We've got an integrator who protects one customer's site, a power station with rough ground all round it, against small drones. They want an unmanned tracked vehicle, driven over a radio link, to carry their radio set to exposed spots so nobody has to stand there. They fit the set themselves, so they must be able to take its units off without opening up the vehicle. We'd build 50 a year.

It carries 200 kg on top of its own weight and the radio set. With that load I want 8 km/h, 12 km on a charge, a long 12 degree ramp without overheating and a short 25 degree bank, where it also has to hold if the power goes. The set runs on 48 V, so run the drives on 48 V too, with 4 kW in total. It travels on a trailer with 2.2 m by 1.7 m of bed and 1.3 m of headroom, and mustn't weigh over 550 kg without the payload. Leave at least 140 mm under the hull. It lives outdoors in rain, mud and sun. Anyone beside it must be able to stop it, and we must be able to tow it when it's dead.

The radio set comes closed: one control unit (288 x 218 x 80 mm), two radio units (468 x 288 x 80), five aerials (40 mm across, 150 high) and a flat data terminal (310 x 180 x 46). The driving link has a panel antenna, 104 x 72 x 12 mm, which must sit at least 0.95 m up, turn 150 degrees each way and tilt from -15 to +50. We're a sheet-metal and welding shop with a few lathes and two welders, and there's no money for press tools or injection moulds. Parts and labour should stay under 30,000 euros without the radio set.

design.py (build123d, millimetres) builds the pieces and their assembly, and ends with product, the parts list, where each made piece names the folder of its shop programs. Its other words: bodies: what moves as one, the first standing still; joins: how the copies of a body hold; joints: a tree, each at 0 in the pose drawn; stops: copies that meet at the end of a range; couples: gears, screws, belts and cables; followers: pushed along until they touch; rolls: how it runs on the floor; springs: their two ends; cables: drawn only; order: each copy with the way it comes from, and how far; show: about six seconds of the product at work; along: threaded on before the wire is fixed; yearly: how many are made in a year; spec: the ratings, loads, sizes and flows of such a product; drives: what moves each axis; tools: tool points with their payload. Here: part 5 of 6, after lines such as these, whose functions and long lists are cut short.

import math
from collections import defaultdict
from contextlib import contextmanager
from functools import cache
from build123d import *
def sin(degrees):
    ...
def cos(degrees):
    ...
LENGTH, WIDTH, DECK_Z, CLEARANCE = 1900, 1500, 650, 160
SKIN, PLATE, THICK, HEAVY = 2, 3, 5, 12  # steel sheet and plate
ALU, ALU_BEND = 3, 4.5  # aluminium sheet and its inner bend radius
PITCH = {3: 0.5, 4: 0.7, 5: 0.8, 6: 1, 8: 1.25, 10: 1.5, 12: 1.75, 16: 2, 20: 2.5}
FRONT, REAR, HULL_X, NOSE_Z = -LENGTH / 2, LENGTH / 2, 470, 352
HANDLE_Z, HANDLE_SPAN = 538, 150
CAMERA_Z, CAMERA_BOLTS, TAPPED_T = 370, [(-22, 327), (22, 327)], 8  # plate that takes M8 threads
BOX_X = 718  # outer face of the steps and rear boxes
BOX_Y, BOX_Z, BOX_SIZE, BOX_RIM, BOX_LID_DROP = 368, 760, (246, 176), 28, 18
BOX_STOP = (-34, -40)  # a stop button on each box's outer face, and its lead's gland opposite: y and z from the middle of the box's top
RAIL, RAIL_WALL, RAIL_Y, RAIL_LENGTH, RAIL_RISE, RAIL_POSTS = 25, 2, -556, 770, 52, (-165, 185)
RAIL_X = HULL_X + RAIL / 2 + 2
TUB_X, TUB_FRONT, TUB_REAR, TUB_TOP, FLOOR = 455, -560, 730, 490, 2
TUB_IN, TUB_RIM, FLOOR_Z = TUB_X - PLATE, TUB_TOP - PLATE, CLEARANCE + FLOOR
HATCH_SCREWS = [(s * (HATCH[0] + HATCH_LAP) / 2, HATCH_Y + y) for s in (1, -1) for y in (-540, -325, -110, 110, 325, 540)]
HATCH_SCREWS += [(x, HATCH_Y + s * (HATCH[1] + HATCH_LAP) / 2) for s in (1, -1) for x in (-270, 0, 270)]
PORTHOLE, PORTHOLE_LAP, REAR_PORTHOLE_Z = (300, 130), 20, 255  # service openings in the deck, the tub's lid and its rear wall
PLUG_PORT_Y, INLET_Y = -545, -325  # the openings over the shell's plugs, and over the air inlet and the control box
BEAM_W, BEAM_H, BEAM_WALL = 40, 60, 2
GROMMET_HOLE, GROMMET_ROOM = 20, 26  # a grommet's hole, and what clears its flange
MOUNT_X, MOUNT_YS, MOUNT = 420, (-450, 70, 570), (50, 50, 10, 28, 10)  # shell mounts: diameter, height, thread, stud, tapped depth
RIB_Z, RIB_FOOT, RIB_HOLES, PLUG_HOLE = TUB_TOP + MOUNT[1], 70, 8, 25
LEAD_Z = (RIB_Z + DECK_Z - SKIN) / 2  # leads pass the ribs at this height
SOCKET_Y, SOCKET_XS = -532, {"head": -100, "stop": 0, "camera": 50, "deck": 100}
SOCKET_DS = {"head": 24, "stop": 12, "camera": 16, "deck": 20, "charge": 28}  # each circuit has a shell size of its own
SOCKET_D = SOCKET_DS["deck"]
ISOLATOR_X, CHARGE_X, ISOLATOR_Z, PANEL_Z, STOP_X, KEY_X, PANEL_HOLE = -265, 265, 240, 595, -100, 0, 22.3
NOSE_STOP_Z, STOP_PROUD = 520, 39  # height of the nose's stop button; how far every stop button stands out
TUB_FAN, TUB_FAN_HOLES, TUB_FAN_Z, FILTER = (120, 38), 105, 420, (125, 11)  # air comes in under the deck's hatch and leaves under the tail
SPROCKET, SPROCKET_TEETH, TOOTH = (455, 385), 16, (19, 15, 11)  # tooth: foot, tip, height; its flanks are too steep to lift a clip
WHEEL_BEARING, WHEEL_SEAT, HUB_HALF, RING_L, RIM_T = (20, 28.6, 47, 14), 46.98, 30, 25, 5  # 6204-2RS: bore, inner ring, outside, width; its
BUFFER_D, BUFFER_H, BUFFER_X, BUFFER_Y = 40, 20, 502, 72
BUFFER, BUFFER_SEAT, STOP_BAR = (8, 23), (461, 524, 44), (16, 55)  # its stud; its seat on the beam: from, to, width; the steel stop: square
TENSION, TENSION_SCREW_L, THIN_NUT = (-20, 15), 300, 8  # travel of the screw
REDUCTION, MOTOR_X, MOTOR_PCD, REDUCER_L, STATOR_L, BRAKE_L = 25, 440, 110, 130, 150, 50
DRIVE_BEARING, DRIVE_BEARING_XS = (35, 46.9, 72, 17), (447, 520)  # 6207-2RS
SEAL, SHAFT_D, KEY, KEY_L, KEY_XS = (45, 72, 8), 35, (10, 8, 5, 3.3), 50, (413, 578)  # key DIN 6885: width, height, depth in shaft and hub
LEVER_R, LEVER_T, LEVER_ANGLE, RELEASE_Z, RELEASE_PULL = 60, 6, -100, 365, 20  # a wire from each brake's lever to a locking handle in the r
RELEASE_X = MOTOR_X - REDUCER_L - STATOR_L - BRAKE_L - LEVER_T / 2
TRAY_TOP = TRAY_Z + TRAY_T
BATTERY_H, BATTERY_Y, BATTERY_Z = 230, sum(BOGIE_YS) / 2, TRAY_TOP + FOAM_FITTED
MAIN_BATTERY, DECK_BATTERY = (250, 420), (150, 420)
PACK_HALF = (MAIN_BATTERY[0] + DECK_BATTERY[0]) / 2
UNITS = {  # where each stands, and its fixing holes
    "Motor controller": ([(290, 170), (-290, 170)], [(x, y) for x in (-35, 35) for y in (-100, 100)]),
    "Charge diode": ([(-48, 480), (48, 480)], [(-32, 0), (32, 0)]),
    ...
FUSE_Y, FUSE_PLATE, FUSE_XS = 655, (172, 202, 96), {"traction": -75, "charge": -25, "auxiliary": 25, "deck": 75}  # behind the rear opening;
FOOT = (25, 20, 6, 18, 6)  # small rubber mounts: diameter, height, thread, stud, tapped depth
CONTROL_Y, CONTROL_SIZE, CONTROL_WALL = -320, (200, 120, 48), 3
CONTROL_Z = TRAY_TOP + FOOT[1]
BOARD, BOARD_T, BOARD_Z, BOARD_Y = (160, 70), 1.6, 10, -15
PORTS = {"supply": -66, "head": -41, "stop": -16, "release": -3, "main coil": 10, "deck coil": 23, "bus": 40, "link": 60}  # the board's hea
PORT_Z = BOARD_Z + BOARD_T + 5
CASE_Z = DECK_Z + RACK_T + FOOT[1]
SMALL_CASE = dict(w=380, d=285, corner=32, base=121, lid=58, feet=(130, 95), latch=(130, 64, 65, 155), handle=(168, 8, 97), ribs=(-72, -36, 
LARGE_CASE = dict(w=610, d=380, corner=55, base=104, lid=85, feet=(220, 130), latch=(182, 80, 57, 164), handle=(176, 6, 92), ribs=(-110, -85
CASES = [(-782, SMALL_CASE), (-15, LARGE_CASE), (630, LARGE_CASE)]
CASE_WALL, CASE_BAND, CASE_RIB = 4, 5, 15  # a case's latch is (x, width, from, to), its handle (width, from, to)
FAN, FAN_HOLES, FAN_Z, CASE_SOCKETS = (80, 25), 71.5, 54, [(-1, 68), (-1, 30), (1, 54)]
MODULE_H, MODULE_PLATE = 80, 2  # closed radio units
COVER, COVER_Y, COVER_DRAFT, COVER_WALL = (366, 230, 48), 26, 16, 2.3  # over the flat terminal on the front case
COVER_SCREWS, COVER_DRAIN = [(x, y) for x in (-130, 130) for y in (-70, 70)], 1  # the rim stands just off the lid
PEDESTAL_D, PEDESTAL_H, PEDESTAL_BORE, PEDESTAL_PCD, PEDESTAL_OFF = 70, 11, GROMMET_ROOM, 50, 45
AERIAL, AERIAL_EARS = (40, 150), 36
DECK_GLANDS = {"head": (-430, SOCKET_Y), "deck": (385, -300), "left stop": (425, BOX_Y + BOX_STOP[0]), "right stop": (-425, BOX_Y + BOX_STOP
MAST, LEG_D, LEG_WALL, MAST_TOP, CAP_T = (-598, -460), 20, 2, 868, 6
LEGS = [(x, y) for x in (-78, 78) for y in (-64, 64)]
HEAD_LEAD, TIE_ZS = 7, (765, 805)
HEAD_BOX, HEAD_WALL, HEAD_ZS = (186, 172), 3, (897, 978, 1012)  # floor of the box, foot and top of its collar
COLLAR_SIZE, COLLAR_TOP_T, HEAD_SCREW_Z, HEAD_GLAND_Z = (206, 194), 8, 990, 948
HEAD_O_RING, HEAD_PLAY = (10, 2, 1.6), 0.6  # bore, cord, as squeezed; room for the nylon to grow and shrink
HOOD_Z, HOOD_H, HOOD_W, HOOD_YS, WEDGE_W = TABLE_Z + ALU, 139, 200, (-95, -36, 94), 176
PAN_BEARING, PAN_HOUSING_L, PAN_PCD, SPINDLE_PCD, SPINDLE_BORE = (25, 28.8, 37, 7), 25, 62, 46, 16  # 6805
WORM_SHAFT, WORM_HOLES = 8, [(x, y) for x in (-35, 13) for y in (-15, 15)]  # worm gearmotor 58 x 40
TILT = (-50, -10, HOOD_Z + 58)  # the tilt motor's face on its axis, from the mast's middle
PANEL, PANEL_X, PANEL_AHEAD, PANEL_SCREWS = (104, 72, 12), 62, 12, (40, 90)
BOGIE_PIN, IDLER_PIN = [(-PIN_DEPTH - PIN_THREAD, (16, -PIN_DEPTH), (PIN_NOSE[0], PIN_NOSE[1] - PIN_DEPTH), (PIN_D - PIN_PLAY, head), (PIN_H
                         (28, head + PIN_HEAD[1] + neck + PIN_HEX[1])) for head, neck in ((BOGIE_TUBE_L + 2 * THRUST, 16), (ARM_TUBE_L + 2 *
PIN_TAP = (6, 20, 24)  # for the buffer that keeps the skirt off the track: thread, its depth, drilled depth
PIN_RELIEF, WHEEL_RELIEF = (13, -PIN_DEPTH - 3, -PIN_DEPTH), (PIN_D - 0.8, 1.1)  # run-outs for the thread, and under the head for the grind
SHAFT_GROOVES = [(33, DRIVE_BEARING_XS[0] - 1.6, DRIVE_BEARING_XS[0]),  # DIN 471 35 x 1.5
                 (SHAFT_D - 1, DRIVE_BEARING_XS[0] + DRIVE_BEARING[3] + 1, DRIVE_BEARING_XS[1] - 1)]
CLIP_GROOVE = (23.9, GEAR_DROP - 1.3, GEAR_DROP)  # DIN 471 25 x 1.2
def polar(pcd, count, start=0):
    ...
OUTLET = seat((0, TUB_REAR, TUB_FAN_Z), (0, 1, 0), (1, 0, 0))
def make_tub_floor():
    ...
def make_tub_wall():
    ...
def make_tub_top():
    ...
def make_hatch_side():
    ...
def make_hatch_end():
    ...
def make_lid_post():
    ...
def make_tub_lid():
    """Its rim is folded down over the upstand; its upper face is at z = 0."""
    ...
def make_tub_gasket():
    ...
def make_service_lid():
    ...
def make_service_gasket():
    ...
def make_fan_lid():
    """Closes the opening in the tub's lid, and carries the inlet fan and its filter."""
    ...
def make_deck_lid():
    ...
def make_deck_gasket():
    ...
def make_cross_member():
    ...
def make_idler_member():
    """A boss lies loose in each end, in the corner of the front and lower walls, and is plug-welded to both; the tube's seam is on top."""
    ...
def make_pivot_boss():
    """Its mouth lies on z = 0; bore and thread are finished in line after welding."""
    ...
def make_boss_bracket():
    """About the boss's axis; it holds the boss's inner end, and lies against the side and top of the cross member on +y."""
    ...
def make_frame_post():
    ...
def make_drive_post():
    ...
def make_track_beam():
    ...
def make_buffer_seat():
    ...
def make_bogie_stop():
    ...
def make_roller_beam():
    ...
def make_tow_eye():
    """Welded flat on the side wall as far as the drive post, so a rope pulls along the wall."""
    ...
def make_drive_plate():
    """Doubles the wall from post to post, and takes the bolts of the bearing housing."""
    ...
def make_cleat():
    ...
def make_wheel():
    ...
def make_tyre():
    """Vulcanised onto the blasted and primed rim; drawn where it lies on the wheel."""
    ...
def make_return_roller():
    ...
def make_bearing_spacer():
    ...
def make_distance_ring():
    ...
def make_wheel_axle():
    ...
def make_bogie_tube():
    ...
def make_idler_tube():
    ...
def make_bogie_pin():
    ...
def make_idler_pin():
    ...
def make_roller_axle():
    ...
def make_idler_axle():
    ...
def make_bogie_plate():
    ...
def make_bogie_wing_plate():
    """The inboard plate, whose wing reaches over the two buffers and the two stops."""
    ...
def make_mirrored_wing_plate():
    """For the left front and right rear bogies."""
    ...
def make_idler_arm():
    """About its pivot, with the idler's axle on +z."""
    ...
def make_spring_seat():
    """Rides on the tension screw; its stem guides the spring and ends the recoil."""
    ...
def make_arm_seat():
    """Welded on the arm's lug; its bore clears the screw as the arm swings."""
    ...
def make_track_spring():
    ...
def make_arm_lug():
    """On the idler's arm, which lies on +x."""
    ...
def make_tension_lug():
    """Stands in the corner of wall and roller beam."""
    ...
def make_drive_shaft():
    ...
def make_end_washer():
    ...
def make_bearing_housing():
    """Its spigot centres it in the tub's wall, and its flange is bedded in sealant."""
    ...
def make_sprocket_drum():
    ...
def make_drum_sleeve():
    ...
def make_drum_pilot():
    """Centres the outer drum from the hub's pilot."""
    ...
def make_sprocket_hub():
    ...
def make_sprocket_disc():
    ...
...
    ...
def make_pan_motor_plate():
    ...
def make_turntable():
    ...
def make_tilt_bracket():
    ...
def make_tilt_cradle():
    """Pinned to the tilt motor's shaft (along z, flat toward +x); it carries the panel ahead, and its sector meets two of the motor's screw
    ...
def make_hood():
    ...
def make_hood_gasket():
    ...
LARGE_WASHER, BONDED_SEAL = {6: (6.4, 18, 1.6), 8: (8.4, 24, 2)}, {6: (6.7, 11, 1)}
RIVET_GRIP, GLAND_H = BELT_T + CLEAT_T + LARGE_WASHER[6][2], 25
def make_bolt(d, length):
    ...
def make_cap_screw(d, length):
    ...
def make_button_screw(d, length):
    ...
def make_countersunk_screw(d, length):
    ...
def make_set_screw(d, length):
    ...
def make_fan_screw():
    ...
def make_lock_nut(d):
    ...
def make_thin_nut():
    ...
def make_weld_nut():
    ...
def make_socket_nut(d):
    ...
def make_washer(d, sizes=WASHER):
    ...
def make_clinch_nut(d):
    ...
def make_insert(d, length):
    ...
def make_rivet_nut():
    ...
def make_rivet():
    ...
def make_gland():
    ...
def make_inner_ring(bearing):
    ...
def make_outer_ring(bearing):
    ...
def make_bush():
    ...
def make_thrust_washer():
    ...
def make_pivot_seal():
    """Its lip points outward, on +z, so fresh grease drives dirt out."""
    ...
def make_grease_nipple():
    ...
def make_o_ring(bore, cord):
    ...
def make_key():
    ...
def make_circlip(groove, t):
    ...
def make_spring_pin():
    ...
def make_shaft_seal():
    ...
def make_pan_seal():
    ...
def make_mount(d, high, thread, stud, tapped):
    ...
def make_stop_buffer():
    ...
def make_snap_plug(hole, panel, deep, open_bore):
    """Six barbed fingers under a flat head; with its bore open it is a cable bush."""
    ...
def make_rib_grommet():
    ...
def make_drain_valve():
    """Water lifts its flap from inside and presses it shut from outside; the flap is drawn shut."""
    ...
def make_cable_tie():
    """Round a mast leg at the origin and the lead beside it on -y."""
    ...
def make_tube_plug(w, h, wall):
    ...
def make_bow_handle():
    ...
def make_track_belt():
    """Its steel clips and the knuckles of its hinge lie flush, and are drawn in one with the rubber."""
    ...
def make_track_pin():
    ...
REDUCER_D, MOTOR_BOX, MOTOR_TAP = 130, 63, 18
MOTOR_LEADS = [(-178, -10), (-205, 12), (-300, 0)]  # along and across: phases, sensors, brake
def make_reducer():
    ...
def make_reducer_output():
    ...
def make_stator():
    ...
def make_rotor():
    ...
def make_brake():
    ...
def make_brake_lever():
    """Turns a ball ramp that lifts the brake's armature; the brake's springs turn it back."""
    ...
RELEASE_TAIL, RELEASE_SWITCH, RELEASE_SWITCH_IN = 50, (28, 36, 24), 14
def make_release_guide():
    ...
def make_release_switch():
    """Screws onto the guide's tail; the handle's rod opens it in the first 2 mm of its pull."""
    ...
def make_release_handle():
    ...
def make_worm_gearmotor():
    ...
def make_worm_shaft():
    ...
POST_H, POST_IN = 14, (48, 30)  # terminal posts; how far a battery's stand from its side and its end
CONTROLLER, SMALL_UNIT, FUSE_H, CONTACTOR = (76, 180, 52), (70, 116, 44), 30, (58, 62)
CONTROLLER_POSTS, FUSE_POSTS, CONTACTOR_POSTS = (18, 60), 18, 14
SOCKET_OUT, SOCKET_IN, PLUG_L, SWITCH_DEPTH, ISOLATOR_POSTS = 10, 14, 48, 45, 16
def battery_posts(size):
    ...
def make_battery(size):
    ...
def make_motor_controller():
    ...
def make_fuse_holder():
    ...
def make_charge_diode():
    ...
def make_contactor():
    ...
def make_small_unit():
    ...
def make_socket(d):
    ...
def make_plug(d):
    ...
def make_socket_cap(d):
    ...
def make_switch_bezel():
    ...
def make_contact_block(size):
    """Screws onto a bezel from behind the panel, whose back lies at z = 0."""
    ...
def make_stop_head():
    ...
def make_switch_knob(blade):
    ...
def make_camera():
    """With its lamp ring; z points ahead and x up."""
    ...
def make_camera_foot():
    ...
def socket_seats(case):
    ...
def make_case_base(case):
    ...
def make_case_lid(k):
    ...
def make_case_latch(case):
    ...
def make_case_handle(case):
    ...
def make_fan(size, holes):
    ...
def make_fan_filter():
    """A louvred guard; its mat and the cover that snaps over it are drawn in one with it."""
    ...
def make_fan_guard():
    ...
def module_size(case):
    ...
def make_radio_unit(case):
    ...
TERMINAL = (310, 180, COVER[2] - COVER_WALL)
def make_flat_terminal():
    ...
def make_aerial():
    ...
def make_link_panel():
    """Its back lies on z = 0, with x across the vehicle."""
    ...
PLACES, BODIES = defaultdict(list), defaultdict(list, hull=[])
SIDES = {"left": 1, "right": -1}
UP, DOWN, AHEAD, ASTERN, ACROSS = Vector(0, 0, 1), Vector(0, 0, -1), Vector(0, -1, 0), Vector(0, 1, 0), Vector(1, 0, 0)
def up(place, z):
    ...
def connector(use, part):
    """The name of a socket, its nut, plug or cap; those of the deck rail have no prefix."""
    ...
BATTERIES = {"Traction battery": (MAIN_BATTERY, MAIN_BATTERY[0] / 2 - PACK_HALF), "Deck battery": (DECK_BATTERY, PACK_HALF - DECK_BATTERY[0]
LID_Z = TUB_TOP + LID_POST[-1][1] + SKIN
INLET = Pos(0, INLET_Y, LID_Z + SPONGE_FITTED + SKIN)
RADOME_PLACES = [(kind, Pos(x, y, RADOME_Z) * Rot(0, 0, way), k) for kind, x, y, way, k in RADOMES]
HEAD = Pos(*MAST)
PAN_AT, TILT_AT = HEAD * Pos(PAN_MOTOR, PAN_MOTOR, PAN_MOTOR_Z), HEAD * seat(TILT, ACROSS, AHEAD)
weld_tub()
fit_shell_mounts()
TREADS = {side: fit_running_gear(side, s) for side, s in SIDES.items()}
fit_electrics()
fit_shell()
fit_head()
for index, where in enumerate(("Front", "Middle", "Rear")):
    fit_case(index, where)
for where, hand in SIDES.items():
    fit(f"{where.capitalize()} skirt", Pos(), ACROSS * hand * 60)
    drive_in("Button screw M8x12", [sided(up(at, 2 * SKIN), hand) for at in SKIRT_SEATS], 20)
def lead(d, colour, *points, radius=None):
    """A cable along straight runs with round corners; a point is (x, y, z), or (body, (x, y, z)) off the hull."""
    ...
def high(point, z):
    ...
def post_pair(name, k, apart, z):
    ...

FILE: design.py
def wire_tub():
    (main_plus, main_minus), (deck_plus, deck_minus) = [[(x + u, BATTERY_Y + v + 6, BATTERY_Z + BATTERY_H + 7) for u, v in battery_posts(size)] for size, x in BATTERIES.values()]
    main_relay, deck_relay = [post_pair("Contactor", k, CONTACTOR_POSTS, CONTACTOR[1]) for k in (0, 1)]
    diodes = [post_pair("Charge diode", k, FUSE_POSTS, FUSE_H) for k in (0, 1)]
    level, lane, front, gap, bay = main_plus[2], PACK_HALF + 18, CONTROL_Y + CONTROL_SIZE[1] / 2, 340, 600  # leads cross in the gap and in the bay
    fuse_y, low = FUSE_Y + FUSE_H + POST_H / 2, FLOOR_Z + 22
    fuse_in, fuse_out = [{name: (x, fuse_y, REAR_PORTHOLE_Z + e * (FUSE_POSTS + 6)) for name, x in FUSE_XS.items()} for e in (1, -1)]
    main_pole, deck_pole = [[(ISOLATOR_X + u * ISOLATOR_POSTS, TUB_REAR - FLOOR - SWITCH_DEPTH, ISOLATOR_Z + e * ISOLATOR_POSTS) for u in (1, -1)] for e in (-1, 1)]
    port = {name: (x, CONTROL_Y + BOARD_Y + BOARD[1] / 2 - 3, CONTROL_Z + PORT_Z) for name, x in PORTS.items()}
    socket = {name: (x, SOCKET_Y, TUB_TOP - SOCKET_IN) for name, x in SOCKET_XS.items()}
    behind = lambda p, y: (p[0], y, p[2])
    from_below = lambda post: [post, high(post, low), (post[0], bay, low)]
    from_above = lambda post, z: [(post[0], bay, z), high(post, z), post]
    for name, d, plus, pole, relay, z in (("traction", 9, main_plus, main_pole, main_relay, 345), ("deck", 6, deck_plus, deck_pole, deck_relay, 330)):
        lead(d, "red", plus, behind(plus, bay - 40), high(fuse_in[name], 400), fuse_in[name])
        lead(d, "red", *from_below(fuse_out[name]), behind(pole[0], bay), pole[0])
        lead(d, "red", pole[1], behind(pole[1], bay - 10), (relay[0][0], 550, z), high(relay[0], z), relay[0])
    lead(4, "red", main_relay[0], high(main_relay[0], 315), *from_above(fuse_in["auxiliary"], 315))
    charge = lambda u, v: [(CHARGE_X + u, bay, ISOLATOR_Z + v), (CHARGE_X + u, TUB_REAR - SOCKET_IN, ISOLATOR_Z + v)]
    for (cathode, anode), minus, u in zip(diodes, (main_minus, deck_minus), (-5, 5)):
        lead(4, "red", anode, high(anode, 285), (anode[0], 550, 285), *charge(u, -5))
        lead(4, "black", minus, behind(minus, 560), *charge(u, 5))
    lead(4, "red", diodes[0][0], high(diodes[0][0], 305), *from_above(fuse_in["charge"], 325))
    lead(4, "red", *[(FUSE_XS[name] + e * 6, fuse_y, REAR_PORTHOLE_Z - FUSE_POSTS) for name, e in (("charge", -1), ("traction", 1))])
    lead(4, "red", *from_below(fuse_out["deck"]), (diodes[1][0][0], 540, 300), high(diodes[1][0], 300), diodes[1][0])
    under = lambda name, z, dx=0: [(socket[name][0] + dx, SOCKET_Y + 80, z), (socket[name][0] + dx, SOCKET_Y, z), (socket[name][0] + dx, *socket[name][1:])]
    lead(6, "red", deck_relay[1], high(deck_relay[1], 420), (lane, 320, 420), (lane, -300, 420), *under("deck", 420, 4))
    lead(6, "black", deck_minus, behind(deck_minus, gap - 30), (lane + 12, gap - 30, level), (lane + 12, -250, level), (lane - 40, -350, 435), *under("deck", 435, -4))
    for k, (side, s) in enumerate(SIDES.items()):
        x, y = UNITS["Motor controller"][0][k]
        plus, minus = [(x + e * s * CONTROLLER_POSTS[0], y + CONTROLLER_POSTS[1], TRAY_TOP + CONTROLLER[2] + POST_H) for e in (1, -1)]
        z = 400 + 12 * k
        lead(9, "red", main_relay[1], high(main_relay[1], z), (s * 60, gap, z), (plus[0] - s * 60, gap - 20, z), high(plus, z), plus)
        lead(9, "black", main_minus, behind(main_minus, gap - 20), (s * (lane + 20), gap - 20, 440), high(minus, 400), minus)
        back = y + CONTROLLER[1] / 2
        for (along, across), d, colour, u, z in zip(MOTOR_LEADS, (13, 6, 6), ("orange", "grey", "grey"), (15, -10, -25), (24, 40, 40)):
            end = (s * (MOTOR_X + along), SPROCKET[0] - (MOTOR_BOX if across else 50), SPROCKET[1] + across)
            lead(d, colour, (x + s * u, back, TRAY_TOP + z), (x + s * u, gap, TRAY_TOP + z), behind(end, gap), end)
        tip = (s * RELEASE_X, SPROCKET[0] + LEVER_R * cos(LEVER_ANGLE) + 7, SPROCKET[1] + LEVER_R * sin(LEVER_ANGLE))
        tail = (s * RELEASE_X, TUB_REAR - RELEASE_TAIL + 5, RELEASE_Z)
        lead(2, "grey", (f"{side} brake lever", tip), behind(tail, tail[1] - 30), (f"{side} brake release", tail))
    x, y = UNITS["Motor controller"][0][0]
    lead(4, "grey", (x - 32, y + CONTROLLER[1] / 2, ISOLATOR_Z), *charge(0, 0))
    (converter_x, unit_y), (modem_x, _) = UNITS["Converter"][0][0], UNITS["Link modem"][0][0]
    unit_front, unit_back, z = unit_y - SMALL_UNIT[1] / 2, unit_y + SMALL_UNIT[1] / 2, port["supply"][2]
    into = lambda x, y, z_=z: [(x, y, z_), (x, unit_back, z_)]
    lead(4, "red", *from_below(fuse_out["auxiliary"]), (-lane, 520, 295), (-lane, 100, 295), (-lane, 45, z), *into(converter_x + 20, 45))
    lead(4, "black", main_minus, behind(main_minus, gap - 35), (-lane - 10, gap - 35, level), (-lane - 10, 120, 325), (converter_x - 20, 60, 325), *into(converter_x - 20, 60))
    roof = TRAY_TOP + SMALL_UNIT[2]
    inlet, outlet = [up(at, -wall - TUB_FAN[1]).position for at, wall in ((INLET, SKIN), (OUTLET, FLOOR))]
    lead(3, "grey", (converter_x, unit_y - 30, roof), (converter_x, unit_y - 30, 340), (converter_x, -300, 340), (-120, INLET_Y, 450), high(tuple(inlet), 450), inlet)
    lead(3, "grey", (converter_x, unit_y + 30, roof), (converter_x, unit_y + 30, 470), (converter_x, 560, 470), outlet + AHEAD * 60, outlet)
    lead(6, "grey", port["supply"], behind(port["supply"], front + 35), (converter_x, front + 35, z), (converter_x, unit_front, z))
    lead(6, "grey", port["link"], behind(port["link"], front + 35), (modem_x - 20, front + 35, z), (modem_x - 20, unit_front, z))
    for name, s, (x, y) in zip(("main coil", "deck coil"), (-1, 1), UNITS["Contactor"][0]):
        lead(6, "grey", port[name], behind(port[name], front + 95), (s * lane, front + 95, z), (s * lane, gap - 20, z), (x, gap + 15, z), (x, y - CONTACTOR[0] / 2, z))
    x, y = UNITS["Motor controller"][0][0]
    nose = y - CONTROLLER[1] / 2
    lead(6, "violet", port["bus"], behind(port["bus"], front + 70), (lane + 12, front + 70, z), (lane + 12, 45, z), (x, 45, z), (x, nose, z))
    lead(6, "violet", (x + 22, nose, z), (x + 22, 40, z), (x + 22, 40, 310), (x + 22, front + 105, 310), (-x - 22, front + 105, 310), (-x - 22, 40, 310), (-x - 22, 40, z), (-x - 22, nose, z))
    for name, y in (("head", front + 58), ("stop", front + 70)):
        lead(6, "grey", port[name], behind(port[name], y), high(behind(port[name], y), 400), *under(name, 400, -4 * (name == "head")))
    switch_y = TUB_REAR - RELEASE_SWITCH_IN - RELEASE_SWITCH[2] / 2
    (right_top, right_foot), (_, left_foot) = [[(s * RELEASE_X, switch_y, RELEASE_Z + e * RELEASE_SWITCH[1] / 2) for e in (1, -1)] for s in (-1, 1)]
    riser = behind(port["release"], front + 82)
    lead(6, "yellow", port["release"], riser, high(riser, 478), (-RELEASE_X, 0, 478), high(right_top, 478), right_top)
    lead(6, "yellow", right_foot, high(right_foot, 318), high(left_foot, 318), left_foot)
    for name, u, level_ in (("camera", 0, 385), ("head", 20, 370)):
        lead(5, "blue", (modem_x + u, unit_front, z), (modem_x + u, front + 60, z), (modem_x + u, front + 60, level_), *under(name, level_, 4 * (name == "head")))


def wire_shell():
    plug = {name: (x, SOCKET_Y, TUB_TOP + PLUG_L) for name, x in SOCKET_XS.items()}
    level, back = LEAD_Z, REAR - SKIN - SWITCH_DEPTH
    lead(6, "black", plug["stop"], high(plug["stop"], level), (KEY_X, back, level))
    lead(4, "black", (KEY_X - 10, back, level), (KEY_X - 10, back - 25, level), (STOP_X, back - 25, level), (STOP_X, back, level))
    beside, nose_y = 5.2, FRONT + PLATE + SWITCH_DEPTH  # the other stop buttons' leads share the grommets, round the first lead, and are joined in series at the key switch
    lead(4, "black", (KEY_X, nose_y, NOSE_STOP_Z), (KEY_X, nose_y + 40, NOSE_STOP_Z), (KEY_X, nose_y + 40, level + beside), (KEY_X, back, level + beside))
    for (side, s), x, z in zip(SIDES.items(), (KEY_X + beside, KEY_X), (level, level - beside)):
        spot, button_z = DECK_GLANDS[f"{side} stop"], BOX_Z + BOX_STOP[1]
        lead(4, "black", (s * (BOX_X - SKIN - SWITCH_DEPTH), spot[1], button_z), (*spot, button_z), (*spot, z), (x, spot[1], z), (x, back, z))
    lead(6, "black", plug["camera"], high(plug["camera"], level), (plug["camera"][0], -800, level), (0, -800, CAMERA_Z), (0, FRONT, CAMERA_Z))
    (bolt_x, bolt_y), rib_top = HATCH_SCREWS[2], RIB_Z + SKIN + 4  # a braid bonds the shell to the tub, past its rubber mounts
    lead(4, "green", (MOUNT_X, MOUNT_YS[1] - 8, rib_top), (MOUNT_X, bolt_y + 20, rib_top), (MOUNT_X - 10, bolt_y, LID_Z + 2.5), (bolt_x + 6, bolt_y, LID_Z + 2.5))
    ends = {(k, n): Pos(0, CASES[k][0], CASE_Z) * socket_seats(CASES[k][1])[n] for k in range(len(CASES)) for n in range(3)}
    tip = lambda key, out=0: up(ends[key], PLUG_L + out).position
    gland = DECK_GLANDS["deck"]
    lead(8, "black", plug["deck"], high(plug["deck"], level), (plug["deck"][0], gland[1] - 40, level), (*gland, level), (*gland, tip((1, 1)).Z + 8),
         tip((1, 1), 45), tip((1, 1)))
    lead(8, "black", tip((1, 0)), tip((1, 0), 70), (RAIL_X - 60, -330, DECK_Z + 8), (350, -600, DECK_Z + 8), tip((0, 2), 50), tip((0, 2)))
    lead(8, "black", tip((1, 2)), tip((1, 2), 35), tip((2, 1), 35), tip((2, 1)))
    for k, (y, case) in enumerate(CASES):
        w, d = module_size(case)
        roof = CASE_Z + CASE_WALL + MODULE_H
        for n in range(3):
            inner = up(ends[k, n], -SOCKET_IN).position
            side = Vector(w / 2, y + math.copysign(d / 2 - 25, inner.Y - y), inner.Z)
            lead(4, "grey", inner, inner - ACROSS * 14, side + ACROSS * 14, side)
        fan = Vector(case["w"] / 2 - CASE_WALL - FAN[1], y, CASE_Z + FAN_Z)
        lead(3, "grey", fan, (w / 2, y, fan.Z))
        if case is SMALL_CASE:
            lead(6, "grey", (0, y + COVER_Y, CASE_Z + case["base"] + case["lid"]), (0, y + COVER_Y, roof))
        for _, at, _ in [row for row in RADOME_PLACES if row[2] == k]:
            start, corner = [(at * Pos(x, 0, 30)).position for x in (AERIAL[0] / 2, PEDESTAL_OFF)]
            end = Vector(0.6 * corner.X, y + 0.6 * (corner.Y - y), roof)
            lead(5, "black", start, corner, high(tuple(corner), roof + 55), end + UP * 30, end)


def wire_head():
    at = lambda x, y, z: (MAST[0] + x, MAST[1] + y, z)
    plug, gland, (leg_x, leg_y) = (SOCKET_XS["head"], SOCKET_Y, TUB_TOP + PLUG_L), DECK_GLANDS["head"], LEGS[2]
    wall, leg_y = 4 - HEAD_BOX[1] / 2, leg_y - (LEG_D + HEAD_LEAD) / 2
    lead(HEAD_LEAD, "black", plug, high(plug, LEAD_Z), (*gland, LEAD_Z), (*gland, 715), at(leg_x, leg_y, 745), at(leg_x, leg_y, 825), at(0, wall - 62, 890),
         at(0, wall - 62, HEAD_GLAND_Z), at(0, wall + 12, HEAD_GLAND_Z))
    motor_end = (PAN_AT * Pos(-98, 0, -16.5)).position - HEAD.position
    lead(3, "grey", at(-2, wall + 12, HEAD_GLAND_Z), at(-2, -45, HEAD_GLAND_Z), at(-76, -25, motor_end.Z), at(-76, motor_end.Y, motor_end.Z), at(*motor_end))
    pan = lambda x, y, z: ("pan", at(x, y, z))
    rise = lambda x, y: [at(x, wall + 12, HEAD_GLAND_Z - 2), at(x, -45, HEAD_GLAND_Z - 2), at(x, -25, 920), at(x, y, 920), at(x, y, 960)]
    tail = (TILT_AT * Pos(-80, 0, -1)).position - HEAD.position
    lead(3, "grey", *rise(1, 3)[:-1], pan(1, 3, HOOD_Z + 25), pan(-10, tail.Y, tail.Z), pan(*tail))
    lead(3, "blue", *rise(4, -3)[:-1], pan(4, -3, HOOD_Z + 20), pan(20, 45, HOOD_Z + 35), pan(20, 45, TILT[2] + 22), ("tilt", at(20, TILT[1] - PANEL_AHEAD, TILT[2] + 22)))


wire_tub()
wire_shell()
wire_head()


def placed(name, piece):
    return [place * piece for place in PLACES[name]]


if __name__ == "__main__":
    assembly = Compound(children=[
        *placed("Tub floor", make_tub_floor()),  # Tub floor
        *placed("Cross member", make_cross_member()),  # Cross member
        *placed("Idler member", make_idler_member()),  # Idler member
        *placed("Pivot boss", make_pivot_boss()),  # Pivot boss
        *placed("Boss bracket", make_boss_bracket()),  # Boss bracket
        *placed("Frame post", make_frame_post()),  # Frame post
        *placed("Drive post", make_drive_post()),  # Drive post
        *placed("Tub wall", make_tub_wall()),  # Tub wall
        *placed("Drive plate", make_drive_plate()),  # Drive plate
        *placed("Track beam", make_track_beam()),  # Track beam
        *placed("Bogie pin", make_bogie_pin()),  # Bogie pin
        *placed("Idler pin", make_idler_pin()),  # Idler pin
        *placed("Buffer seat", make_buffer_seat()),  # Buffer seat
        *placed("Bogie stop", make_bogie_stop()),  # Bogie stop
        *placed("Roller beam", make_roller_beam()),  # Roller beam
        *placed("Roller axle", make_roller_axle()),  # Roller axle
        *placed("Tension lug", make_tension_lug()),  # Tension lug
        *placed("Tow eye", make_tow_eye()),  # Tow eye
        *placed("Tub top", make_tub_top()),  # Tub top
        *placed("Hatch side", make_hatch_side()),  # Hatch side
        *placed("Hatch end", make_hatch_end()),  # Hatch end
        *placed("Lid post", make_lid_post()),  # Lid post
        *placed("Beam plug", make_tube_plug(BEAM_W, BEAM_H, BEAM_WALL)),  # Beam plug
        *placed("Rivet nut M6", make_rivet_nut()),  # Rivet nut M6
        *placed("Clinch nut M6", make_clinch_nut(6)),  # Clinch nut M6
        *placed("Drain valve", make_drain_valve()),  # Drain valve
        *placed("Shell mount", make_mount(*MOUNT)),  # Shell mount
        *placed("Lock nut M10", make_lock_nut(10)),  # Lock nut M10
        *placed("Stop buffer", make_stop_buffer()),  # Stop buffer
        *placed("Bogie tube", make_bogie_tube()),  # Bogie tube
        *placed("Bogie wing plate", make_bogie_wing_plate()),  # Bogie wing plate
        *placed("Mirrored wing plate", make_mirrored_wing_plate()),  # Mirrored wing plate
        *placed("Bogie plate", make_bogie_plate()),  # Bogie plate
        *placed("Pivot bush", make_bush()),  # Pivot bush
        *placed("Pivot seal", make_pivot_seal()),  # Pivot seal
        *placed("Grease nipple", make_grease_nipple()),  # Grease nipple
        *placed("Thrust washer", make_thrust_washer()),  # Thrust washer
        *placed("Wheel", make_wheel()),  # Wheel
        *placed("Tyre", make_tyre()),  # Tyre
        *placed("Wheel bearing outer ring", make_outer_ring(WHEEL_BEARING)),  # Wheel bearing outer ring
        *placed("Wheel bearing inner ring", make_inner_ring(WHEEL_BEARING)),  # Wheel bearing inner ring
        *placed("Wheel axle", make_wheel_axle()),  # Wheel axle
        *placed("Distance ring", make_distance_ring()),  # Distance ring
        *placed("Bolt M12x30", make_bolt(12, 30)),  # Bolt M12x30
        *placed("Small mount", make_mount(*FOOT)),  # Small mount
        *placed("Bearing housing", make_bearing_housing()),  # Bearing housing
        *placed("Drive bearing outer ring", make_outer_ring(DRIVE_BEARING)),  # Drive bearing outer ring
        *placed("Drive bearing inner ring", make_inner_ring(DRIVE_BEARING)),  # Drive bearing inner ring
        *placed("Drive shaft", make_drive_shaft()),  # Drive shaft
        *placed("Drive circlip", make_circlip(SHAFT_GROOVES[0][0], 1.5)),  # Drive circlip
        *placed("Shaft seal", make_shaft_seal()),  # Shaft seal
        *placed("Key 10x8x50", make_key()),  # Key 10x8x50
        *placed("Reducer", make_reducer()),  # Reducer
        *placed("Motor stator", make_stator()),  # Motor stator
        *placed("Motor brake", make_brake()),  # Motor brake
        *placed("Brake lever", make_brake_lever()),  # Brake lever
        *placed("Motor rotor", make_rotor()),  # Motor rotor
        *placed("Reducer output", make_reducer_output()),  # Reducer output
        *placed("Cap screw M8x40", make_cap_screw(8, 40)),  # Cap screw M8x40
        *placed("Washer M8", make_washer(8)),  # Washer M8
        *placed("Bolt M8x25", make_bolt(8, 25)),  # Bolt M8x25
        *placed("Sprocket hub", make_sprocket_hub()),  # Sprocket hub
        *placed("Sprocket disc", make_sprocket_disc()),  # Sprocket disc
        *placed("Sprocket drum", make_sprocket_drum()),  # Sprocket drum
        *placed("Drum sleeve", make_drum_sleeve()),  # Drum sleeve
        *placed("Drum pilot", make_drum_pilot()),  # Drum pilot
        *placed("Large washer M8", make_washer(8, LARGE_WASHER)),  # Large washer M8
        *placed("Bolt M8x80", make_bolt(8, 80)),  # Bolt M8x80
        *placed("Lock nut M8", make_lock_nut(8)),  # Lock nut M8
        *placed("Bolt M10x30", make_bolt(10, 30)),  # Bolt M10x30
        *placed("End washer", make_end_washer()),  # End washer
        *placed("Release guide", make_release_guide()),  # Release guide
        *placed("Release handle", make_release_handle()),  # Release handle
        *placed("Release switch", make_release_switch()),  # Release switch
        *placed("Gland nut", make_thin_nut()),  # Gland nut
        *placed("Idler tube", make_idler_tube()),  # Idler tube
        *placed("Idler arm", make_idler_arm()),  # Idler arm
        *placed("Idler axle", make_idler_axle()),  # Idler axle
        *placed("Arm lug", make_arm_lug()),  # Arm lug
        *placed("Arm seat", make_arm_seat()),  # Arm seat
        *placed("Track spring", make_track_spring()),  # Track spring
        *placed("Spring seat", make_spring_seat()),  # Spring seat
        *placed("Thin nut M16", make_thin_nut()),  # Thin nut M16
        *placed("Bolt M16x300", make_bolt(16, TENSION_SCREW_L)),  # Bolt M16x300
        *placed("Washer M16", make_washer(16)),  # Washer M16
        *placed("Bearing spacer", make_bearing_spacer()),  # Bearing spacer
        *placed("Lock nut M20", make_lock_nut(20)),  # Lock nut M20
        *placed("Return roller", make_return_roller()),  # Return roller
        *placed("Track belt", make_track_belt()),  # Track belt
        *placed("Track pin", make_track_pin()),  # Track pin
        *placed("Cleat", make_cleat()),  # Cleat
        *placed("Large washer M6", make_washer(6, LARGE_WASHER)),  # Large washer M6
        *placed("Rivet", make_rivet()),  # Rivet
        *placed("Isolator bezel", make_switch_bezel()),  # Isolator bezel
        *placed("Isolator knob", make_switch_knob((46, 12, 22))),  # Isolator knob
        *placed("Isolator contacts", make_contact_block((60, 60))),  # Isolator contacts
        *placed("Head socket", make_socket(SOCKET_DS["head"])),  # Head socket
        *placed("Head socket nut", make_socket_nut(SOCKET_DS["head"])),  # Head socket nut
        *placed("Stop socket", make_socket(SOCKET_DS["stop"])),  # Stop socket
        *placed("Stop socket nut", make_socket_nut(SOCKET_DS["stop"])),  # Stop socket nut
        *placed("Camera socket", make_socket(SOCKET_DS["camera"])),  # Camera socket
        *placed("Camera socket nut", make_socket_nut(SOCKET_DS["camera"])),  # Camera socket nut
        *placed("Socket", make_socket(SOCKET_D)),  # Socket
        *placed("Socket nut", make_socket_nut(SOCKET_D)),  # Socket nut
        *placed("Charge socket", make_socket(SOCKET_DS["charge"])),  # Charge socket
        *placed("Charge socket nut", make_socket_nut(SOCKET_DS["charge"])),  # Charge socket nut
        *placed("Charge socket cap", make_socket_cap(SOCKET_DS["charge"])),  # Charge socket cap
        *placed("Fuse plate", make_fuse_plate()),  # Fuse plate
        *placed("Clinch nut M5", make_clinch_nut(5)),  # Clinch nut M5
        *placed("Fuse holder", make_fuse_holder()),  # Fuse holder
        *placed("Cap screw M5x12", make_cap_screw(5, 12)),  # Cap screw M5x12
        *placed("Bolt M6x12", make_bolt(6, 12)),  # Bolt M6x12
        *placed("Tub fan", make_fan(TUB_FAN, TUB_FAN_HOLES)),  # Tub fan
        *placed("Fan filter", make_fan_filter()),  # Fan filter
        *placed("Fan screw", make_fan_screw()),  # Fan screw
        *placed("Tray", make_tray()),  # Tray
        *placed("Motor controller", make_motor_controller()),  # Motor controller
        *placed("Charge diode", make_charge_diode()),  # Charge diode
        *placed("Contactor", make_contactor()),  # Contactor
        *placed("Converter", make_small_unit()),  # Converter
        *placed("Link modem", make_small_unit()),  # Link modem
        *placed("Control box", make_control_box()),  # Control box
        *placed("Insert M3", make_insert(3, 5)),  # Insert M3
        *placed("Insert M4", make_insert(4, 6)),  # Insert M4
        *placed("Entry seal", make_entry_seal()),  # Entry seal
        *placed("Vehicle board", make_vehicle_board()),  # Vehicle board
        *placed("Cap screw M3x6", make_cap_screw(3, 6)),  # Cap screw M3x6
        *placed("Control gasket", make_control_gasket()),  # Control gasket
        *placed("Control lid", make_control_lid()),  # Control lid
        *placed("Cap screw M4x10", make_cap_screw(4, 10)),  # Cap screw M4x10
        *placed("Washer M6", make_washer(6)),  # Washer M6
        *placed("Cap screw M6x12", make_cap_screw(6, 12)),  # Cap screw M6x12
        *placed("Battery pad", make_battery_pad()),  # Battery pad
        *placed("Cap screw M6x20", make_cap_screw(6, 20)),  # Cap screw M6x20
        *placed("Traction battery", make_battery(MAIN_BATTERY)),  # Traction battery
        *placed("Deck battery", make_battery(DECK_BATTERY)),  # Deck battery
        *placed("Battery stop", make_battery_stop()),  # Battery stop
        *placed("Battery strap", make_battery_strap()),  # Battery strap
        *placed("Strap pad", make_strap_pad()),  # Strap pad
        *placed("Tub lid", make_tub_lid()),  # Tub lid
        *placed("Tub gasket", make_tub_gasket()),  # Tub gasket
        *placed("Service gasket", make_service_gasket()),  # Service gasket

        *placed("Service lid", make_service_lid()),  # Service lid
        *placed("Fan lid", make_fan_lid()),  # Fan lid
        *placed("Deck gasket", make_deck_gasket()),  # Deck gasket
        *placed("Deck lid", make_deck_lid()),  # Deck lid
        *placed("Deck", make_deck()),  # Deck
        *placed("Lead hanger", make_lead_hanger()),  # Lead hanger
        *placed("Deck rib", make_deck_rib()),  # Deck rib
        *placed("Lifting plate", make_lifting_plate()),  # Lifting plate
        *placed("Bolt M10x12", make_bolt(10, 12)),  # Bolt M10x12
        *placed("Nose wall", make_nose_wall()),  # Nose wall
        *placed("Tail wall", make_tail_wall()),  # Tail wall
        *placed("Nose floor", make_nose_floor()),  # Nose floor
        *placed("Camera tab", make_camera_tab()),  # Camera tab
        *placed("Side wall", make_side_wall()),  # Side wall
        *placed("Cheek strip", make_cheek_strip()),  # Cheek strip
        *placed("Left fender", make_left_fender()),  # Left fender
        *placed("Weld nut M8", make_weld_nut()),  # Weld nut M8
        *placed("Step", make_step()),  # Step
        *placed("Rear box", make_rear_box()),  # Rear box
        *placed("Mirrored rear box", make_mirrored_rear_box()),  # Mirrored rear box
        *placed("Rail post", make_rail_post()),  # Rail post
        *placed("Rail", make_rail()),  # Rail
        *placed("Right fender", make_right_fender()),  # Right fender
        *placed("Mast step", make_mast_step()),  # Mast step
        *placed("Step plate", make_step_plate()),  # Step plate
        *placed("Rail plug", make_tube_plug(RAIL, RAIL, RAIL_WALL)),  # Rail plug
        *placed("Face plate", make_face_plate()),  # Face plate
        *placed("Painted button screw M5x10", make_button_screw(5, 10)),  # Painted button screw M5x10
        *placed("Box gasket", make_box_gasket()),  # Box gasket
        *placed("Box lid", make_box_lid()),  # Box lid
        *placed("Button screw M6x12", make_button_screw(6, 12)),  # Button screw M6x12
        *placed("Rib grommet", make_rib_grommet()),  # Rib grommet
        *placed("Bow handle", make_bow_handle()),  # Bow handle
        *placed("Cap screw M8x16", make_cap_screw(8, 16)),  # Cap screw M8x16
        *placed("Camera foot", make_camera_foot()),  # Camera foot
        *placed("Camera", make_camera()),  # Camera
        *placed("Bolt M8x12", make_bolt(8, 12)),  # Bolt M8x12
        *placed("Stop button bezel", make_switch_bezel()),  # Stop button bezel
        *placed("Stop button head", make_stop_head()),  # Stop button head
        *placed("Stop button contacts", make_contact_block((30, 38))),  # Stop button contacts
        *placed("Key switch bezel", make_switch_bezel()),  # Key switch bezel
        *placed("Key switch key", make_switch_knob((2.5, 18, 24))),  # Key switch key
        *placed("Key switch contacts", make_contact_block((30, 38))),  # Key switch contacts
        *placed("Gland", make_gland()),  # Gland
        *placed("Washer M10", make_washer(10)),  # Washer M10
        *placed("Cap screw M10x12", make_cap_screw(10, 12)),  # Cap screw M10x12
        *placed("Hole plug", make_snap_plug(PLUG_HOLE, SKIN, 9.5, open_bore=False)),  # Hole plug
        *placed("Head plug", make_plug(SOCKET_DS["head"])),  # Head plug
        *placed("Stop plug", make_plug(SOCKET_DS["stop"])),  # Stop plug
        *placed("Camera plug", make_plug(SOCKET_DS["camera"])),  # Camera plug
        *placed("Plug", make_plug(SOCKET_D)),  # Plug
        *placed("Mast foot", make_mast_foot()),  # Mast foot
        *placed("Mast leg", make_mast_leg()),  # Mast leg
        *placed("Mast cap", make_mast_cap()),  # Mast cap
        *placed("Bolt M8x16", make_bolt(8, 16)),  # Bolt M8x16
        *placed("Cable tie", make_cable_tie()),  # Cable tie
        *placed("Head box", make_head_box()),  # Head box
        *placed("Head pillar", make_head_pillar()),  # Head pillar
        *placed("Head O-ring", make_o_ring(*HEAD_O_RING[:2])),  # Head O-ring
        *placed("Head sleeve", make_head_sleeve()),  # Head sleeve
        *placed("Collar gasket", make_collar_gasket()),  # Collar gasket
        *placed("Head collar", make_head_collar()),  # Head collar
        *placed("Pan seal", make_pan_seal()),  # Pan seal
        *placed("Pan housing", make_pan_housing()),  # Pan housing
        *placed("Pan bearing outer ring", make_outer_ring(PAN_BEARING)),  # Pan bearing outer ring
        *placed("Pan bearing inner ring", make_inner_ring(PAN_BEARING)),  # Pan bearing inner ring
        *placed("Pan spacer", make_pan_spacer()),  # Pan spacer
        *placed("Cap screw M4x12", make_cap_screw(4, 12)),  # Cap screw M4x12
        *placed("Pan spindle", make_pan_spindle()),  # Pan spindle
        *placed("Pan gear", make_pan_gear()),  # Pan gear
        *placed("Set screw M4x10", make_set_screw(4, 10)),  # Set screw M4x10
        *placed("Circlip", make_circlip(CLIP_GROOVE[0], 1.2)),  # Circlip
        *placed("Pan motor plate", make_pan_motor_plate()),  # Pan motor plate
        *placed("Worm gearmotor", make_worm_gearmotor()),  # Worm gearmotor
        *placed("Worm gearmotor shaft", make_worm_shaft()),  # Worm gearmotor shaft
        *placed("Cap screw M4x8", make_cap_screw(4, 8)),  # Cap screw M4x8
        *placed("Pan pinion", make_pan_pinion()),  # Pan pinion
        *placed("Set screw M4x8", make_set_screw(4, 8)),  # Set screw M4x8
        *placed("Bonded seal M6", make_washer(6, BONDED_SEAL)),  # Bonded seal M6
        *placed("Cap screw M6x130", make_cap_screw(6, 130)),  # Cap screw M6x130
        *placed("Turntable", make_turntable()),  # Turntable
        *placed("Clinch nut M4", make_clinch_nut(4)),  # Clinch nut M4
        *placed("Tilt bracket", make_tilt_bracket()),  # Tilt bracket
        *placed("Cable bush", make_snap_plug(GROMMET_HOLE, ALU, 5.8, open_bore=True)),  # Cable bush
        *placed("Tilt cradle", make_tilt_cradle()),  # Tilt cradle
        *placed("Link panel", make_link_panel()),  # Link panel
        *placed("Spring pin", make_spring_pin()),  # Spring pin
        *placed("Hood gasket", make_hood_gasket()),  # Hood gasket
        *placed("Hood", make_hood()),  # Hood
        *placed("Cap screw M4x16", make_cap_screw(4, 16)),  # Cap screw M4x16
        *placed("Small case base", make_case_base(SMALL_CASE)),  # Small case base
        *placed("Small case handle", make_case_handle(SMALL_CASE)),  # Small case handle
        *placed("Short rack", make_short_rack()),  # Short rack
        *placed("Countersunk screw M6x10", make_countersunk_screw(6, 10)),  # Countersunk screw M6x10
        *placed("Small radio unit", make_radio_unit(SMALL_CASE)),  # Small radio unit
        *placed("Lock nut M6", make_lock_nut(6)),  # Lock nut M6
        *placed("Fan", make_fan(FAN, FAN_HOLES)),  # Fan
        *placed("Fan guard", make_fan_guard()),  # Fan guard
        *placed("Front case lid", make_case_lid(0)),  # Front case lid
        *placed("Terminal gasket", make_terminal_gasket()),  # Terminal gasket
        *placed("Flat terminal", make_flat_terminal()),  # Flat terminal
        *placed("Terminal cover", make_terminal_cover()),  # Terminal cover
        *placed("Small case latch", make_case_latch(SMALL_CASE)),  # Small case latch
        *placed("Socket cap", make_socket_cap(SOCKET_D)),  # Socket cap
        *placed("Large case base", make_case_base(LARGE_CASE)),  # Large case base
        *placed("Large case handle", make_case_handle(LARGE_CASE)),  # Large case handle
        *placed("Long rack", make_long_rack()),  # Long rack
        *placed("Large radio unit", make_radio_unit(LARGE_CASE)),  # Large radio unit
        *placed("Middle case lid", make_case_lid(1)),  # Middle case lid
        *placed("Lid plate", make_lid_plate()),  # Lid plate
        *placed("Pedestal gasket", make_pedestal_gasket()),  # Pedestal gasket
        *placed("Pedestal", make_pedestal()),  # Pedestal
        *placed("Large cone base", make_large_cone_base()),  # Large cone base
        *placed("Cap screw M6x30", make_cap_screw(6, 30)),  # Cap screw M6x30
        *placed("Aerial", make_aerial()),  # Aerial
        *placed("Cap screw M5x10", make_cap_screw(5, 10)),  # Cap screw M5x10
        *placed("Large cone", make_large_cone()),  # Large cone
        *placed("Small cone base", make_small_cone_base()),  # Small cone base
        *placed("Small cone", make_small_cone()),  # Small cone
        *placed("Large case latch", make_case_latch(LARGE_CASE)),  # Large case latch
        *placed("Rear case lid", make_case_lid(2)),  # Rear case lid
        *placed("Dome base", make_dome_base()),  # Dome base
        *placed("Dome gasket", make_dome_gasket()),  # Dome gasket
        *placed("Dome", make_dome()),  # Dome
        *placed("Left skirt", make_left_skirt()),  # Left skirt
        *placed("Button screw M8x12", make_button_screw(8, 12)),  # Button screw M8x12
        *placed("Right skirt", make_right_skirt()),  # Right skirt
    ])


# ---------------------------------------------------------------- The product

STEEL, SHELL_PAINT, HEAD_GREY, CASE_GREY, RADOME_GREY = "mild steel S235", "#414b59 paint", "#a3adbd plastic", "#2f353b plastic", "#424b58 plastic"
STRONG, FRAME_PAINT = "structural steel S355", "#23272c paint"
MADE = [  # material, finish, pieces
    (STEEL, SHELL_PAINT, ["Nose wall", "Tail wall", "Side wall", "Deck", "Nose floor", "Deck rib", "Lead hanger", "Service lid", "Deck lid", "Lifting plate", "Left fender", "Right fender",
                          "Step", "Mast step", "Step plate", "Rear box", "Mirrored rear box", "Box lid", "Face plate", "Rail", "Rail post", "Cheek strip", "Camera tab", "Mast foot", "Mast leg", "Mast cap"]),
    (STRONG, SHELL_PAINT, ["Left skirt", "Right skirt"]),
    (STEEL, FRAME_PAINT, ["Tub wall", "Tub top", "Hatch side", "Hatch end", "Lid post", "Fan lid", "Drive plate", "Boss bracket", "Tension lug", "Buffer seat", "Bogie stop",
                          "Bogie plate", "Arm seat"]),
    (STRONG, FRAME_PAINT, ["Tub floor", "Cross member", "Idler member", "Frame post", "Drive post", "Track beam", "Roller beam", "Pivot boss", "Roller axle", "Tow eye",
                           "Bogie tube", "Bogie wing plate", "Mirrored wing plate", "Idler tube", "Idler arm", "Arm lug"]),
    ("alloy steel 42CrMo4", "chrome", ["Bogie pin", "Idler pin"]),
    ("alloy steel 42CrMo4", FRAME_PAINT, ["Idler axle"]),
    ("spring steel", FRAME_PAINT, ["Track spring"]),
    (STEEL, "zinc steel", ["Bearing spacer", "Distance ring", "Spring seat", "End washer", "Drum sleeve", "Drum pilot", "Head pillar", "Head sleeve", "Battery strap", "Battery stop"]),
    (STEEL, "#86664c paint", ["Cleat"]),
    ("steel C45", "blackened steel", ["Drive shaft", "Sprocket hub", "Wheel axle"]),
    ("wear steel 450 HB", "blackened steel", ["Sprocket disc"]),
    ("HDPE", "black plastic", ["Sprocket drum"]),
    ("aluminium 6061-T6", "aluminium", ["Wheel", "Return roller", "Bearing housing"]),
    ("rubber NR", "black rubber", ["Tyre"]),
    ("rubber EPDM", "black rubber", ["Box gasket", "Control gasket", "Dome gasket", "Pedestal gasket", "Terminal gasket", "Entry seal"]),
    ("foam", "black rubber", ["Battery pad", "Strap pad", "Tub gasket", "Service gasket", "Deck gasket", "Collar gasket", "Hood gasket"]),  # closed-cell EPDM
    ("aluminium 5052-H32", "aluminium", ["Tub lid", "Tray", "Fuse plate", "Lid plate", "Control lid", "Pan motor plate", "Tilt bracket"]),
    ("aluminium 5052-H32", "#2f353b paint", ["Large cone base", "Small cone base", "Dome base"]),
    ("aluminium 5052-H32", "#a3adbd paint", ["Turntable"]),
    ("aluminium 6061-T6", "aluminium", ["Short rack", "Long rack", "Pan housing", "Pan spindle", "Pan spacer", "Pedestal"]),
    ("brass C360", "brass", ["Pan gear", "Pan pinion"]),
    ("ASA", RADOME_GREY, ["Large cone", "Small cone", "Dome", "Terminal cover"]),
    ("PA12", HEAD_GREY, ["Head box", "Head collar", "Hood", "Tilt cradle", "Control box"]),
    ("FR4", "green plastic", ["Vehicle board"]),
]
# Every screw and nut without a nylon insert goes in with medium threadlocker, which also seals its thread; it is listed as no join
STANDARDS = {"Bolt": "ISO4017", "Cap screw": "ISO4762", "Button screw": "ISO7380", "Painted button screw": "ISO7380", "Countersunk screw": "ISO10642",
             "Set screw": "ISO4026", "Lock nut": "ISO7040", "Thin nut": "ISO4035", "Washer": "ISO7089", "Clinch nut": "CLINCH"}


def thread(d, start, end, male=False, at=(0, 0), pitch=None):
    """A thread along z."""
    return {"male": male, "d": d, "pitch": pitch or PITCH[d], "from": [*at, start], "to": [*at, end]}


def unit(name, material, finish, grams, *threads):
    return {"bought": name, "material": material, "finish": finish, "grams": grams, **({"threads": list(threads)} if threads else {})}


def mount(d, high, size, stud, tapped, grams):
    return unit(f"rubber buffer mount {d} x {high} M{size}, stud {stud} mm and tapped hole", "rubber with steel plates", "black rubber", grams,
                thread(size, 0, -stud, True), thread(size, high, high - tapped))


def switch(name, knob, bought, colour, grams):
    return {f"{name} bezel": unit(bought, "PA6", "black plastic", 14, thread(22, 0, -14, True, pitch=1.5)), f"{name} {knob}": unit(bought, "PA6", colour, 14),
            f"{name} contacts": unit(bought, "PA6", "grey plastic", grams, thread(22, 0, -13, pitch=1.5))}


def connector_parts(use, poles):
    d = SOCKET_DS[use]
    name, female = f"sealed circular connector, {d} mm, {poles}", thread(d, 2.5, SOCKET_OUT + 1, pitch=1)
    return {connector(use, "socket"): unit(f"{name}, panel socket", "brass", "nickel", 1.5 * d, thread(d, 2, SOCKET_OUT, True, pitch=1), thread(d, 0, -SOCKET_IN, True, pitch=1)),
            connector(use, "socket nut"): unit(f"panel nut M{d} x 1", "brass", "nickel", 0.2 * d, thread(d, 0, 3.5, pitch=1)),
            connector(use, "plug"): unit(f"{name}, keyed cable plug", "PA6", "black plastic", 1.75 * d, female),
            connector(use, "socket cap"): unit(f"screw cap for a {d} mm socket", "brass", "nickel", 0.6 * d, female)}


def case_parts(size, case, lids, grams):
    name = f"protective case {case['w']} x {case['d']} x {case['base'] + case['lid']}, polypropylene, with its openings routed"
    return {f"{size} case base": unit(name, "PP", CASE_GREY, grams), f"{size} case handle": unit(name, "PP", CASE_GREY, 110),
            f"{size} case latch": unit(name, "PP", CASE_GREY, 55), **{f"{lid} case lid": unit(name, "PP", CASE_GREY, round(0.85 * grams)) for lid in lids}}


GEARMOTOR = ("brushless planetary gearbox motor 48 V 2 kW 3000 rpm (4200 at most), reducer 25:1 with hollow keyed output 35, Hall and winding sensors, "
             "10 N m spring brake with release lever")
WORM = "worm gear motor 12 V 10 rpm, 3.5 N m, 58 x 40, shaft 8 mm with flat and cross hole, 12-bit absolute angle sensor (PWM) on the output shaft"
CAMERA = "sealed camera with lamp ring 12 V 6 W"
RELEASE = "sealed pull handle with wire, twist to lock, M16 x 1.5, 20 mm travel, with a switch that opens when it is pulled, 1 NC, 10 A"
POLES = {"head": "14 poles 5 A", "stop": "2 poles 10 A", "camera": "8 poles 2 A", "deck": "3 poles 25 A", "charge": "4 poles 25 A and 2 pilot poles"}
BOUGHT = {
    "Rivet": {"bought": f"RIVET 6x{RIVET_GRIP}", "finish": "#86664c paint"},
    **{f"Large washer M{d}": unit(f"large or penny washer ISO7093 M{d}, {LARGE_WASHER[d][1]} x {LARGE_WASHER[d][2]}, zinc steel", "steel", "zinc steel", grams)
       for d, grams in ((6, 2.8), (8, 6.2))},
    "Bonded seal M6": unit("bonded seal M6, 6.7 x 11 x 1, steel with nbr lip", "steel", "zinc steel", 0.4),
    "Cable tie": unit("cable tie 3.6 x 140, nylon, 180 N", "PA6", "black plastic", 0.7) | {"flexible": True},
    "Insert M3": {"bought": "INSERT M3x5"}, "Insert M4": {"bought": "INSERT M4x6"}, "Fan screw": {"bought": "TAPPING 4.8x13"},
    "Gland": {"bought": "GLAND M16", "finish": "black plastic"}, "Gland nut": {"bought": "ISO4035 M16x1.5"},
    **{f"{use} bearing {ring_} ring": {"bought": f"BEARING {size}"} for use, size in (("Wheel", 6204), ("Pan", 6805)) for ring_ in ("inner", "outer")},
    **{f"Drive bearing {ring_} ring": unit("ball bearing 6207-2RS, 35 x 72 x 17", "bearing steel 100Cr6", "bright steel", grams) for ring_, grams in (("inner", 95), ("outer", 195))},
    "Weld nut M8": unit("hexagon weld nut DIN 929 M8", "steel", SHELL_PAINT, 6, thread(8, -1.2, 6.5)),
    "Rivet nut M6": unit("blind rivet nut M6, flat head, sheet 0.5-3, steel", "zinc steel", "zinc steel", 4.3, thread(6, -7.5, -14)),
    f"Key 10x8x{KEY_L}": unit(f"parallel key DIN6885 A 10 x 8 x {KEY_L}, steel C45", "steel C45", "steel", 30),
    "Spring pin": unit("slotted spring pin ISO 8752 3 x 24, heavy duty, 6.32 kN", "spring steel", "blackened steel", 0.796) | {"flexible": True},
    "Drive circlip": unit("shaft circlip DIN 471 35 x 1.5, groove 33 x 1.6", "spring steel", "blackened steel", 4) | {"flexible": True},
    "Circlip": unit("shaft circlip DIN 471 25 x 1.2, groove 23.9 x 1.3", "spring steel", "blackened steel", 1.8) | {"flexible": True},
    "Pivot bush": unit("wrapped bronze plain bush 30 x 34 x 20, with grease pockets", "phosphor bronze", "bronze", 34),
    "Thrust washer": unit("bronze thrust washer 30 x 42 x 2", "phosphor bronze", "bronze", 12),
    "Pivot seal": unit("shaft seal for greased pivots 30 x 37 x 4, steel case, nbr lip", "rubber", "black rubber", 3),
    "Grease nipple": unit("grease nipple DIN 71412 A, M6 x 1", "steel", "zinc steel", 3, thread(6, 0, -5, True)),
    "Head O-ring": {"bought": f"ORING {HEAD_O_RING[0]}x{HEAD_O_RING[1]}"},
    "Shaft seal": unit("rotary shaft seal 45 x 72 x 8, type AS, nbr", "rubber", "black rubber", 38),
    "Pan seal": unit("rotary shaft seal 55 x 63 x 5, single lip, nbr", "rubber", "black rubber", 6),
    "Drain valve": unit("one-way drain valve grommet for a 20 mm hole, 2 mm panel, EPDM", "rubber", "black rubber", 2) | {"flexible": True},
    "Shell mount": mount(*MOUNT, 197), "Small mount": mount(*FOOT, 28),
    "Stop buffer": unit(f"rubber stop buffer {BUFFER_D} x {BUFFER_H}, 55 Shore A, stud M{BUFFER[0]} x {BUFFER[1]}", "rubber NR", "black rubber", 55, thread(BUFFER[0], 0, -BUFFER[1], True)),
    "Hole plug": unit("hole plug 25 mm, flat head 30, panel 0.8 to 3.2", "PA6", "black plastic", 2),
    "Cable bush": unit("open snap-in grommet bush for a 20 mm hole, panel to 3.2", "PA6", "black plastic", 1),
    "Rib grommet": unit("rubber grommet for a 20 mm hole, 20 x 15, 2 mm panel", "rubber", "black rubber", 2) | {"flexible": True},
    "Beam plug": unit("tube end plug for tube 60 x 40 x 2", "LDPE", "black plastic", 14),
    "Rail plug": unit("tube end plug for tube 25 x 25 x 2", "LDPE", "black plastic", 3),
    "Bow handle": unit("bow handle, holes 150 apart, M8", "aluminium", "#7d8794 paint", 260, *[thread(8, 0, 16, at=(e * HANDLE_SPAN / 2, 0)) for e in (1, -1)]),
    "Track belt": unit("fabric-reinforced track belt 230 x 12 x 2900, pitch 50, with a glass rod and a hardened steel drive clip with two guide horns at each bridge, "
                       "and a steel hinge joint", "rubber", "black rubber", 12000),
    "Track pin": unit("hinge pin 5 x 230 for the belt's joint, notched", "spring steel", "steel", 35),
    "Reducer": unit(GEARMOTOR, "steel", "grey paint", 4600, *[thread(8, 0, -MOTOR_TAP, at=spot) for spot in polar(MOTOR_PCD, 4, 45)]),
    "Reducer output": unit(GEARMOTOR, "steel", "steel", 2200),
    "Motor stator": unit(GEARMOTOR, "aluminium", "black paint", 5300), "Motor rotor": unit(GEARMOTOR, "steel", "steel", 1900),
    "Motor brake": unit(GEARMOTOR, "steel", "zinc steel", 1300), "Brake lever": unit(GEARMOTOR, "steel", "zinc steel", 170),
    "Release guide": unit(RELEASE, "brass", "nickel", 75, thread(16, 0, -RELEASE_TAIL, True, pitch=1.5)), "Release handle": unit(RELEASE, "steel", "red plastic", 60),
    "Release switch": unit(RELEASE, "PA6", "grey plastic", 35, thread(16, -RELEASE_SWITCH_IN, -RELEASE_SWITCH_IN - RELEASE_SWITCH[2], pitch=1.5)),
    "Worm gearmotor": unit(WORM, "zinc alloy", "zinc", 400, *[thread(4, 0, -6, at=spot) for spot in WORM_HOLES]), "Worm gearmotor shaft": unit(WORM, "steel", "steel", 19),
    "Traction battery": unit("LiFePO4 battery 48 V 80 Ah, with management board, protection and thermistor", "ABS", "blue plastic", 45000),
    "Deck battery": unit("LiFePO4 battery 48 V 25 Ah, with management board, protection and thermistor", "ABS", "blue plastic", 13000),
    "Motor controller": unit("brushless motor controller 48 V 50 A, 110 A peak, CAN, with brake output, inhibit input and precharge", "aluminium", "aluminium", 1100),
    "Fuse holder": unit("bolt-down fuse holder 58 V with fuse, 150 A traction, 25 A each for deck, auxiliary and charging", "PA6", "black plastic", 110),
    "Charge diode": unit("blocking diode module 100 V 40 A, insulated base", "PA6", "black plastic", 90),
    "Contactor": unit("sealed contactor 200 A, coil 12 V 0.3 A", "PA6", "black plastic", 430),
    "Converter": unit("isolated converter 48 V to 12 V 10 A, fused", "aluminium", "aluminium", 450),
    "Link modem": unit("command and video link modem 12 V 8 W", "aluminium", "dark grey paint", 400),
    **{name: part for use, poles in POLES.items() for name, part in connector_parts(use, poles).items()},
    **switch("Stop button", "head", "sealed mushroom stop switch for a 22 mm hole, latching, 2 NC, 10 A", "red plastic", 32),
    **switch("Key switch", "key", "sealed key switch for a 22 mm hole, with detent, 1 NO, 10 A", "chrome", 23),
    **switch("Isolator", "knob", "sealed two-pole battery isolator switch 48 V 200 A, with detent", "red plastic", 220),
    "Camera": unit(CAMERA, "stainless steel", "bright steel", 180), "Camera foot": unit(CAMERA, "steel", "black paint", 80),
    **case_parts("Small", SMALL_CASE, ["Front"], 1000), **case_parts("Large", LARGE_CASE, ["Middle", "Rear"], 1600),
    "Fan": unit("fan 48 V 4 W, 80 x 80 x 25, IP68", "PBT", "black plastic", 85), "Fan guard": unit("wire finger guard 80", "steel", "chrome", 20),
    "Tub fan": unit("fan 12 V 7 W, 120 x 120 x 38, 200 m3/h, IP68", "PBT", "black plastic", 260),
    "Fan filter": unit("louvred filter guard for a 120 mm fan, IP54, with a snap-on cover over its mat", "ABS", "black plastic", 60),
    "Small radio unit": unit("closed control unit of the radio set, 48 V, as supplied", "aluminium", "aluminium", 3500),
    "Large radio unit": unit("closed radio unit, 48 V, as supplied", "aluminium", "aluminium", 9000),
    "Aerial": unit("closed aerial of the radio set, as supplied", "glass laminate", "white plastic", 300),
    "Flat terminal": unit("flat data terminal 48 V 30 W", "ASA", "white plastic", 1200,
                          *[thread(5, *ends, at=spot) for spot in COVER_SCREWS for ends in ((0, 10), (TERMINAL[2], TERMINAL[2] - 10))]),
    "Link panel": unit("panel antenna of the command link, with its radio, 12 V 4 W", "ASA", "white plastic", 120, *[thread(4, 0, 7, at=(z - PANEL_X, 0)) for z in PANEL_SCREWS]),
}
PIECES = {name: {"folder": name.lower().replace(" ", "_"), "material": material, "finish": finish} for material, finish, names in MADE for name in names} | BOUGHT
for label in PLACES.keys() - PIECES.keys():
    family, _, thread_size = label.rpartition(" ")
    PIECES[label] = {"bought": f"{STANDARDS[family]} {thread_size}", **({"finish": RADOME_GREY.replace("plastic", "paint")} if family.startswith("Painted") else {})}
PIECES["Idler pin"]["threads"] = [thread(16, PIN_RELIEF[1], IDLER_PIN[0], True)]
PIECES["Bogie pin"]["threads"] = [*PIECES["Idler pin"]["threads"], thread(PIN_TAP[0], BOGIE_PIN[-1][1], BOGIE_PIN[-1][1] - PIN_TAP[1])]
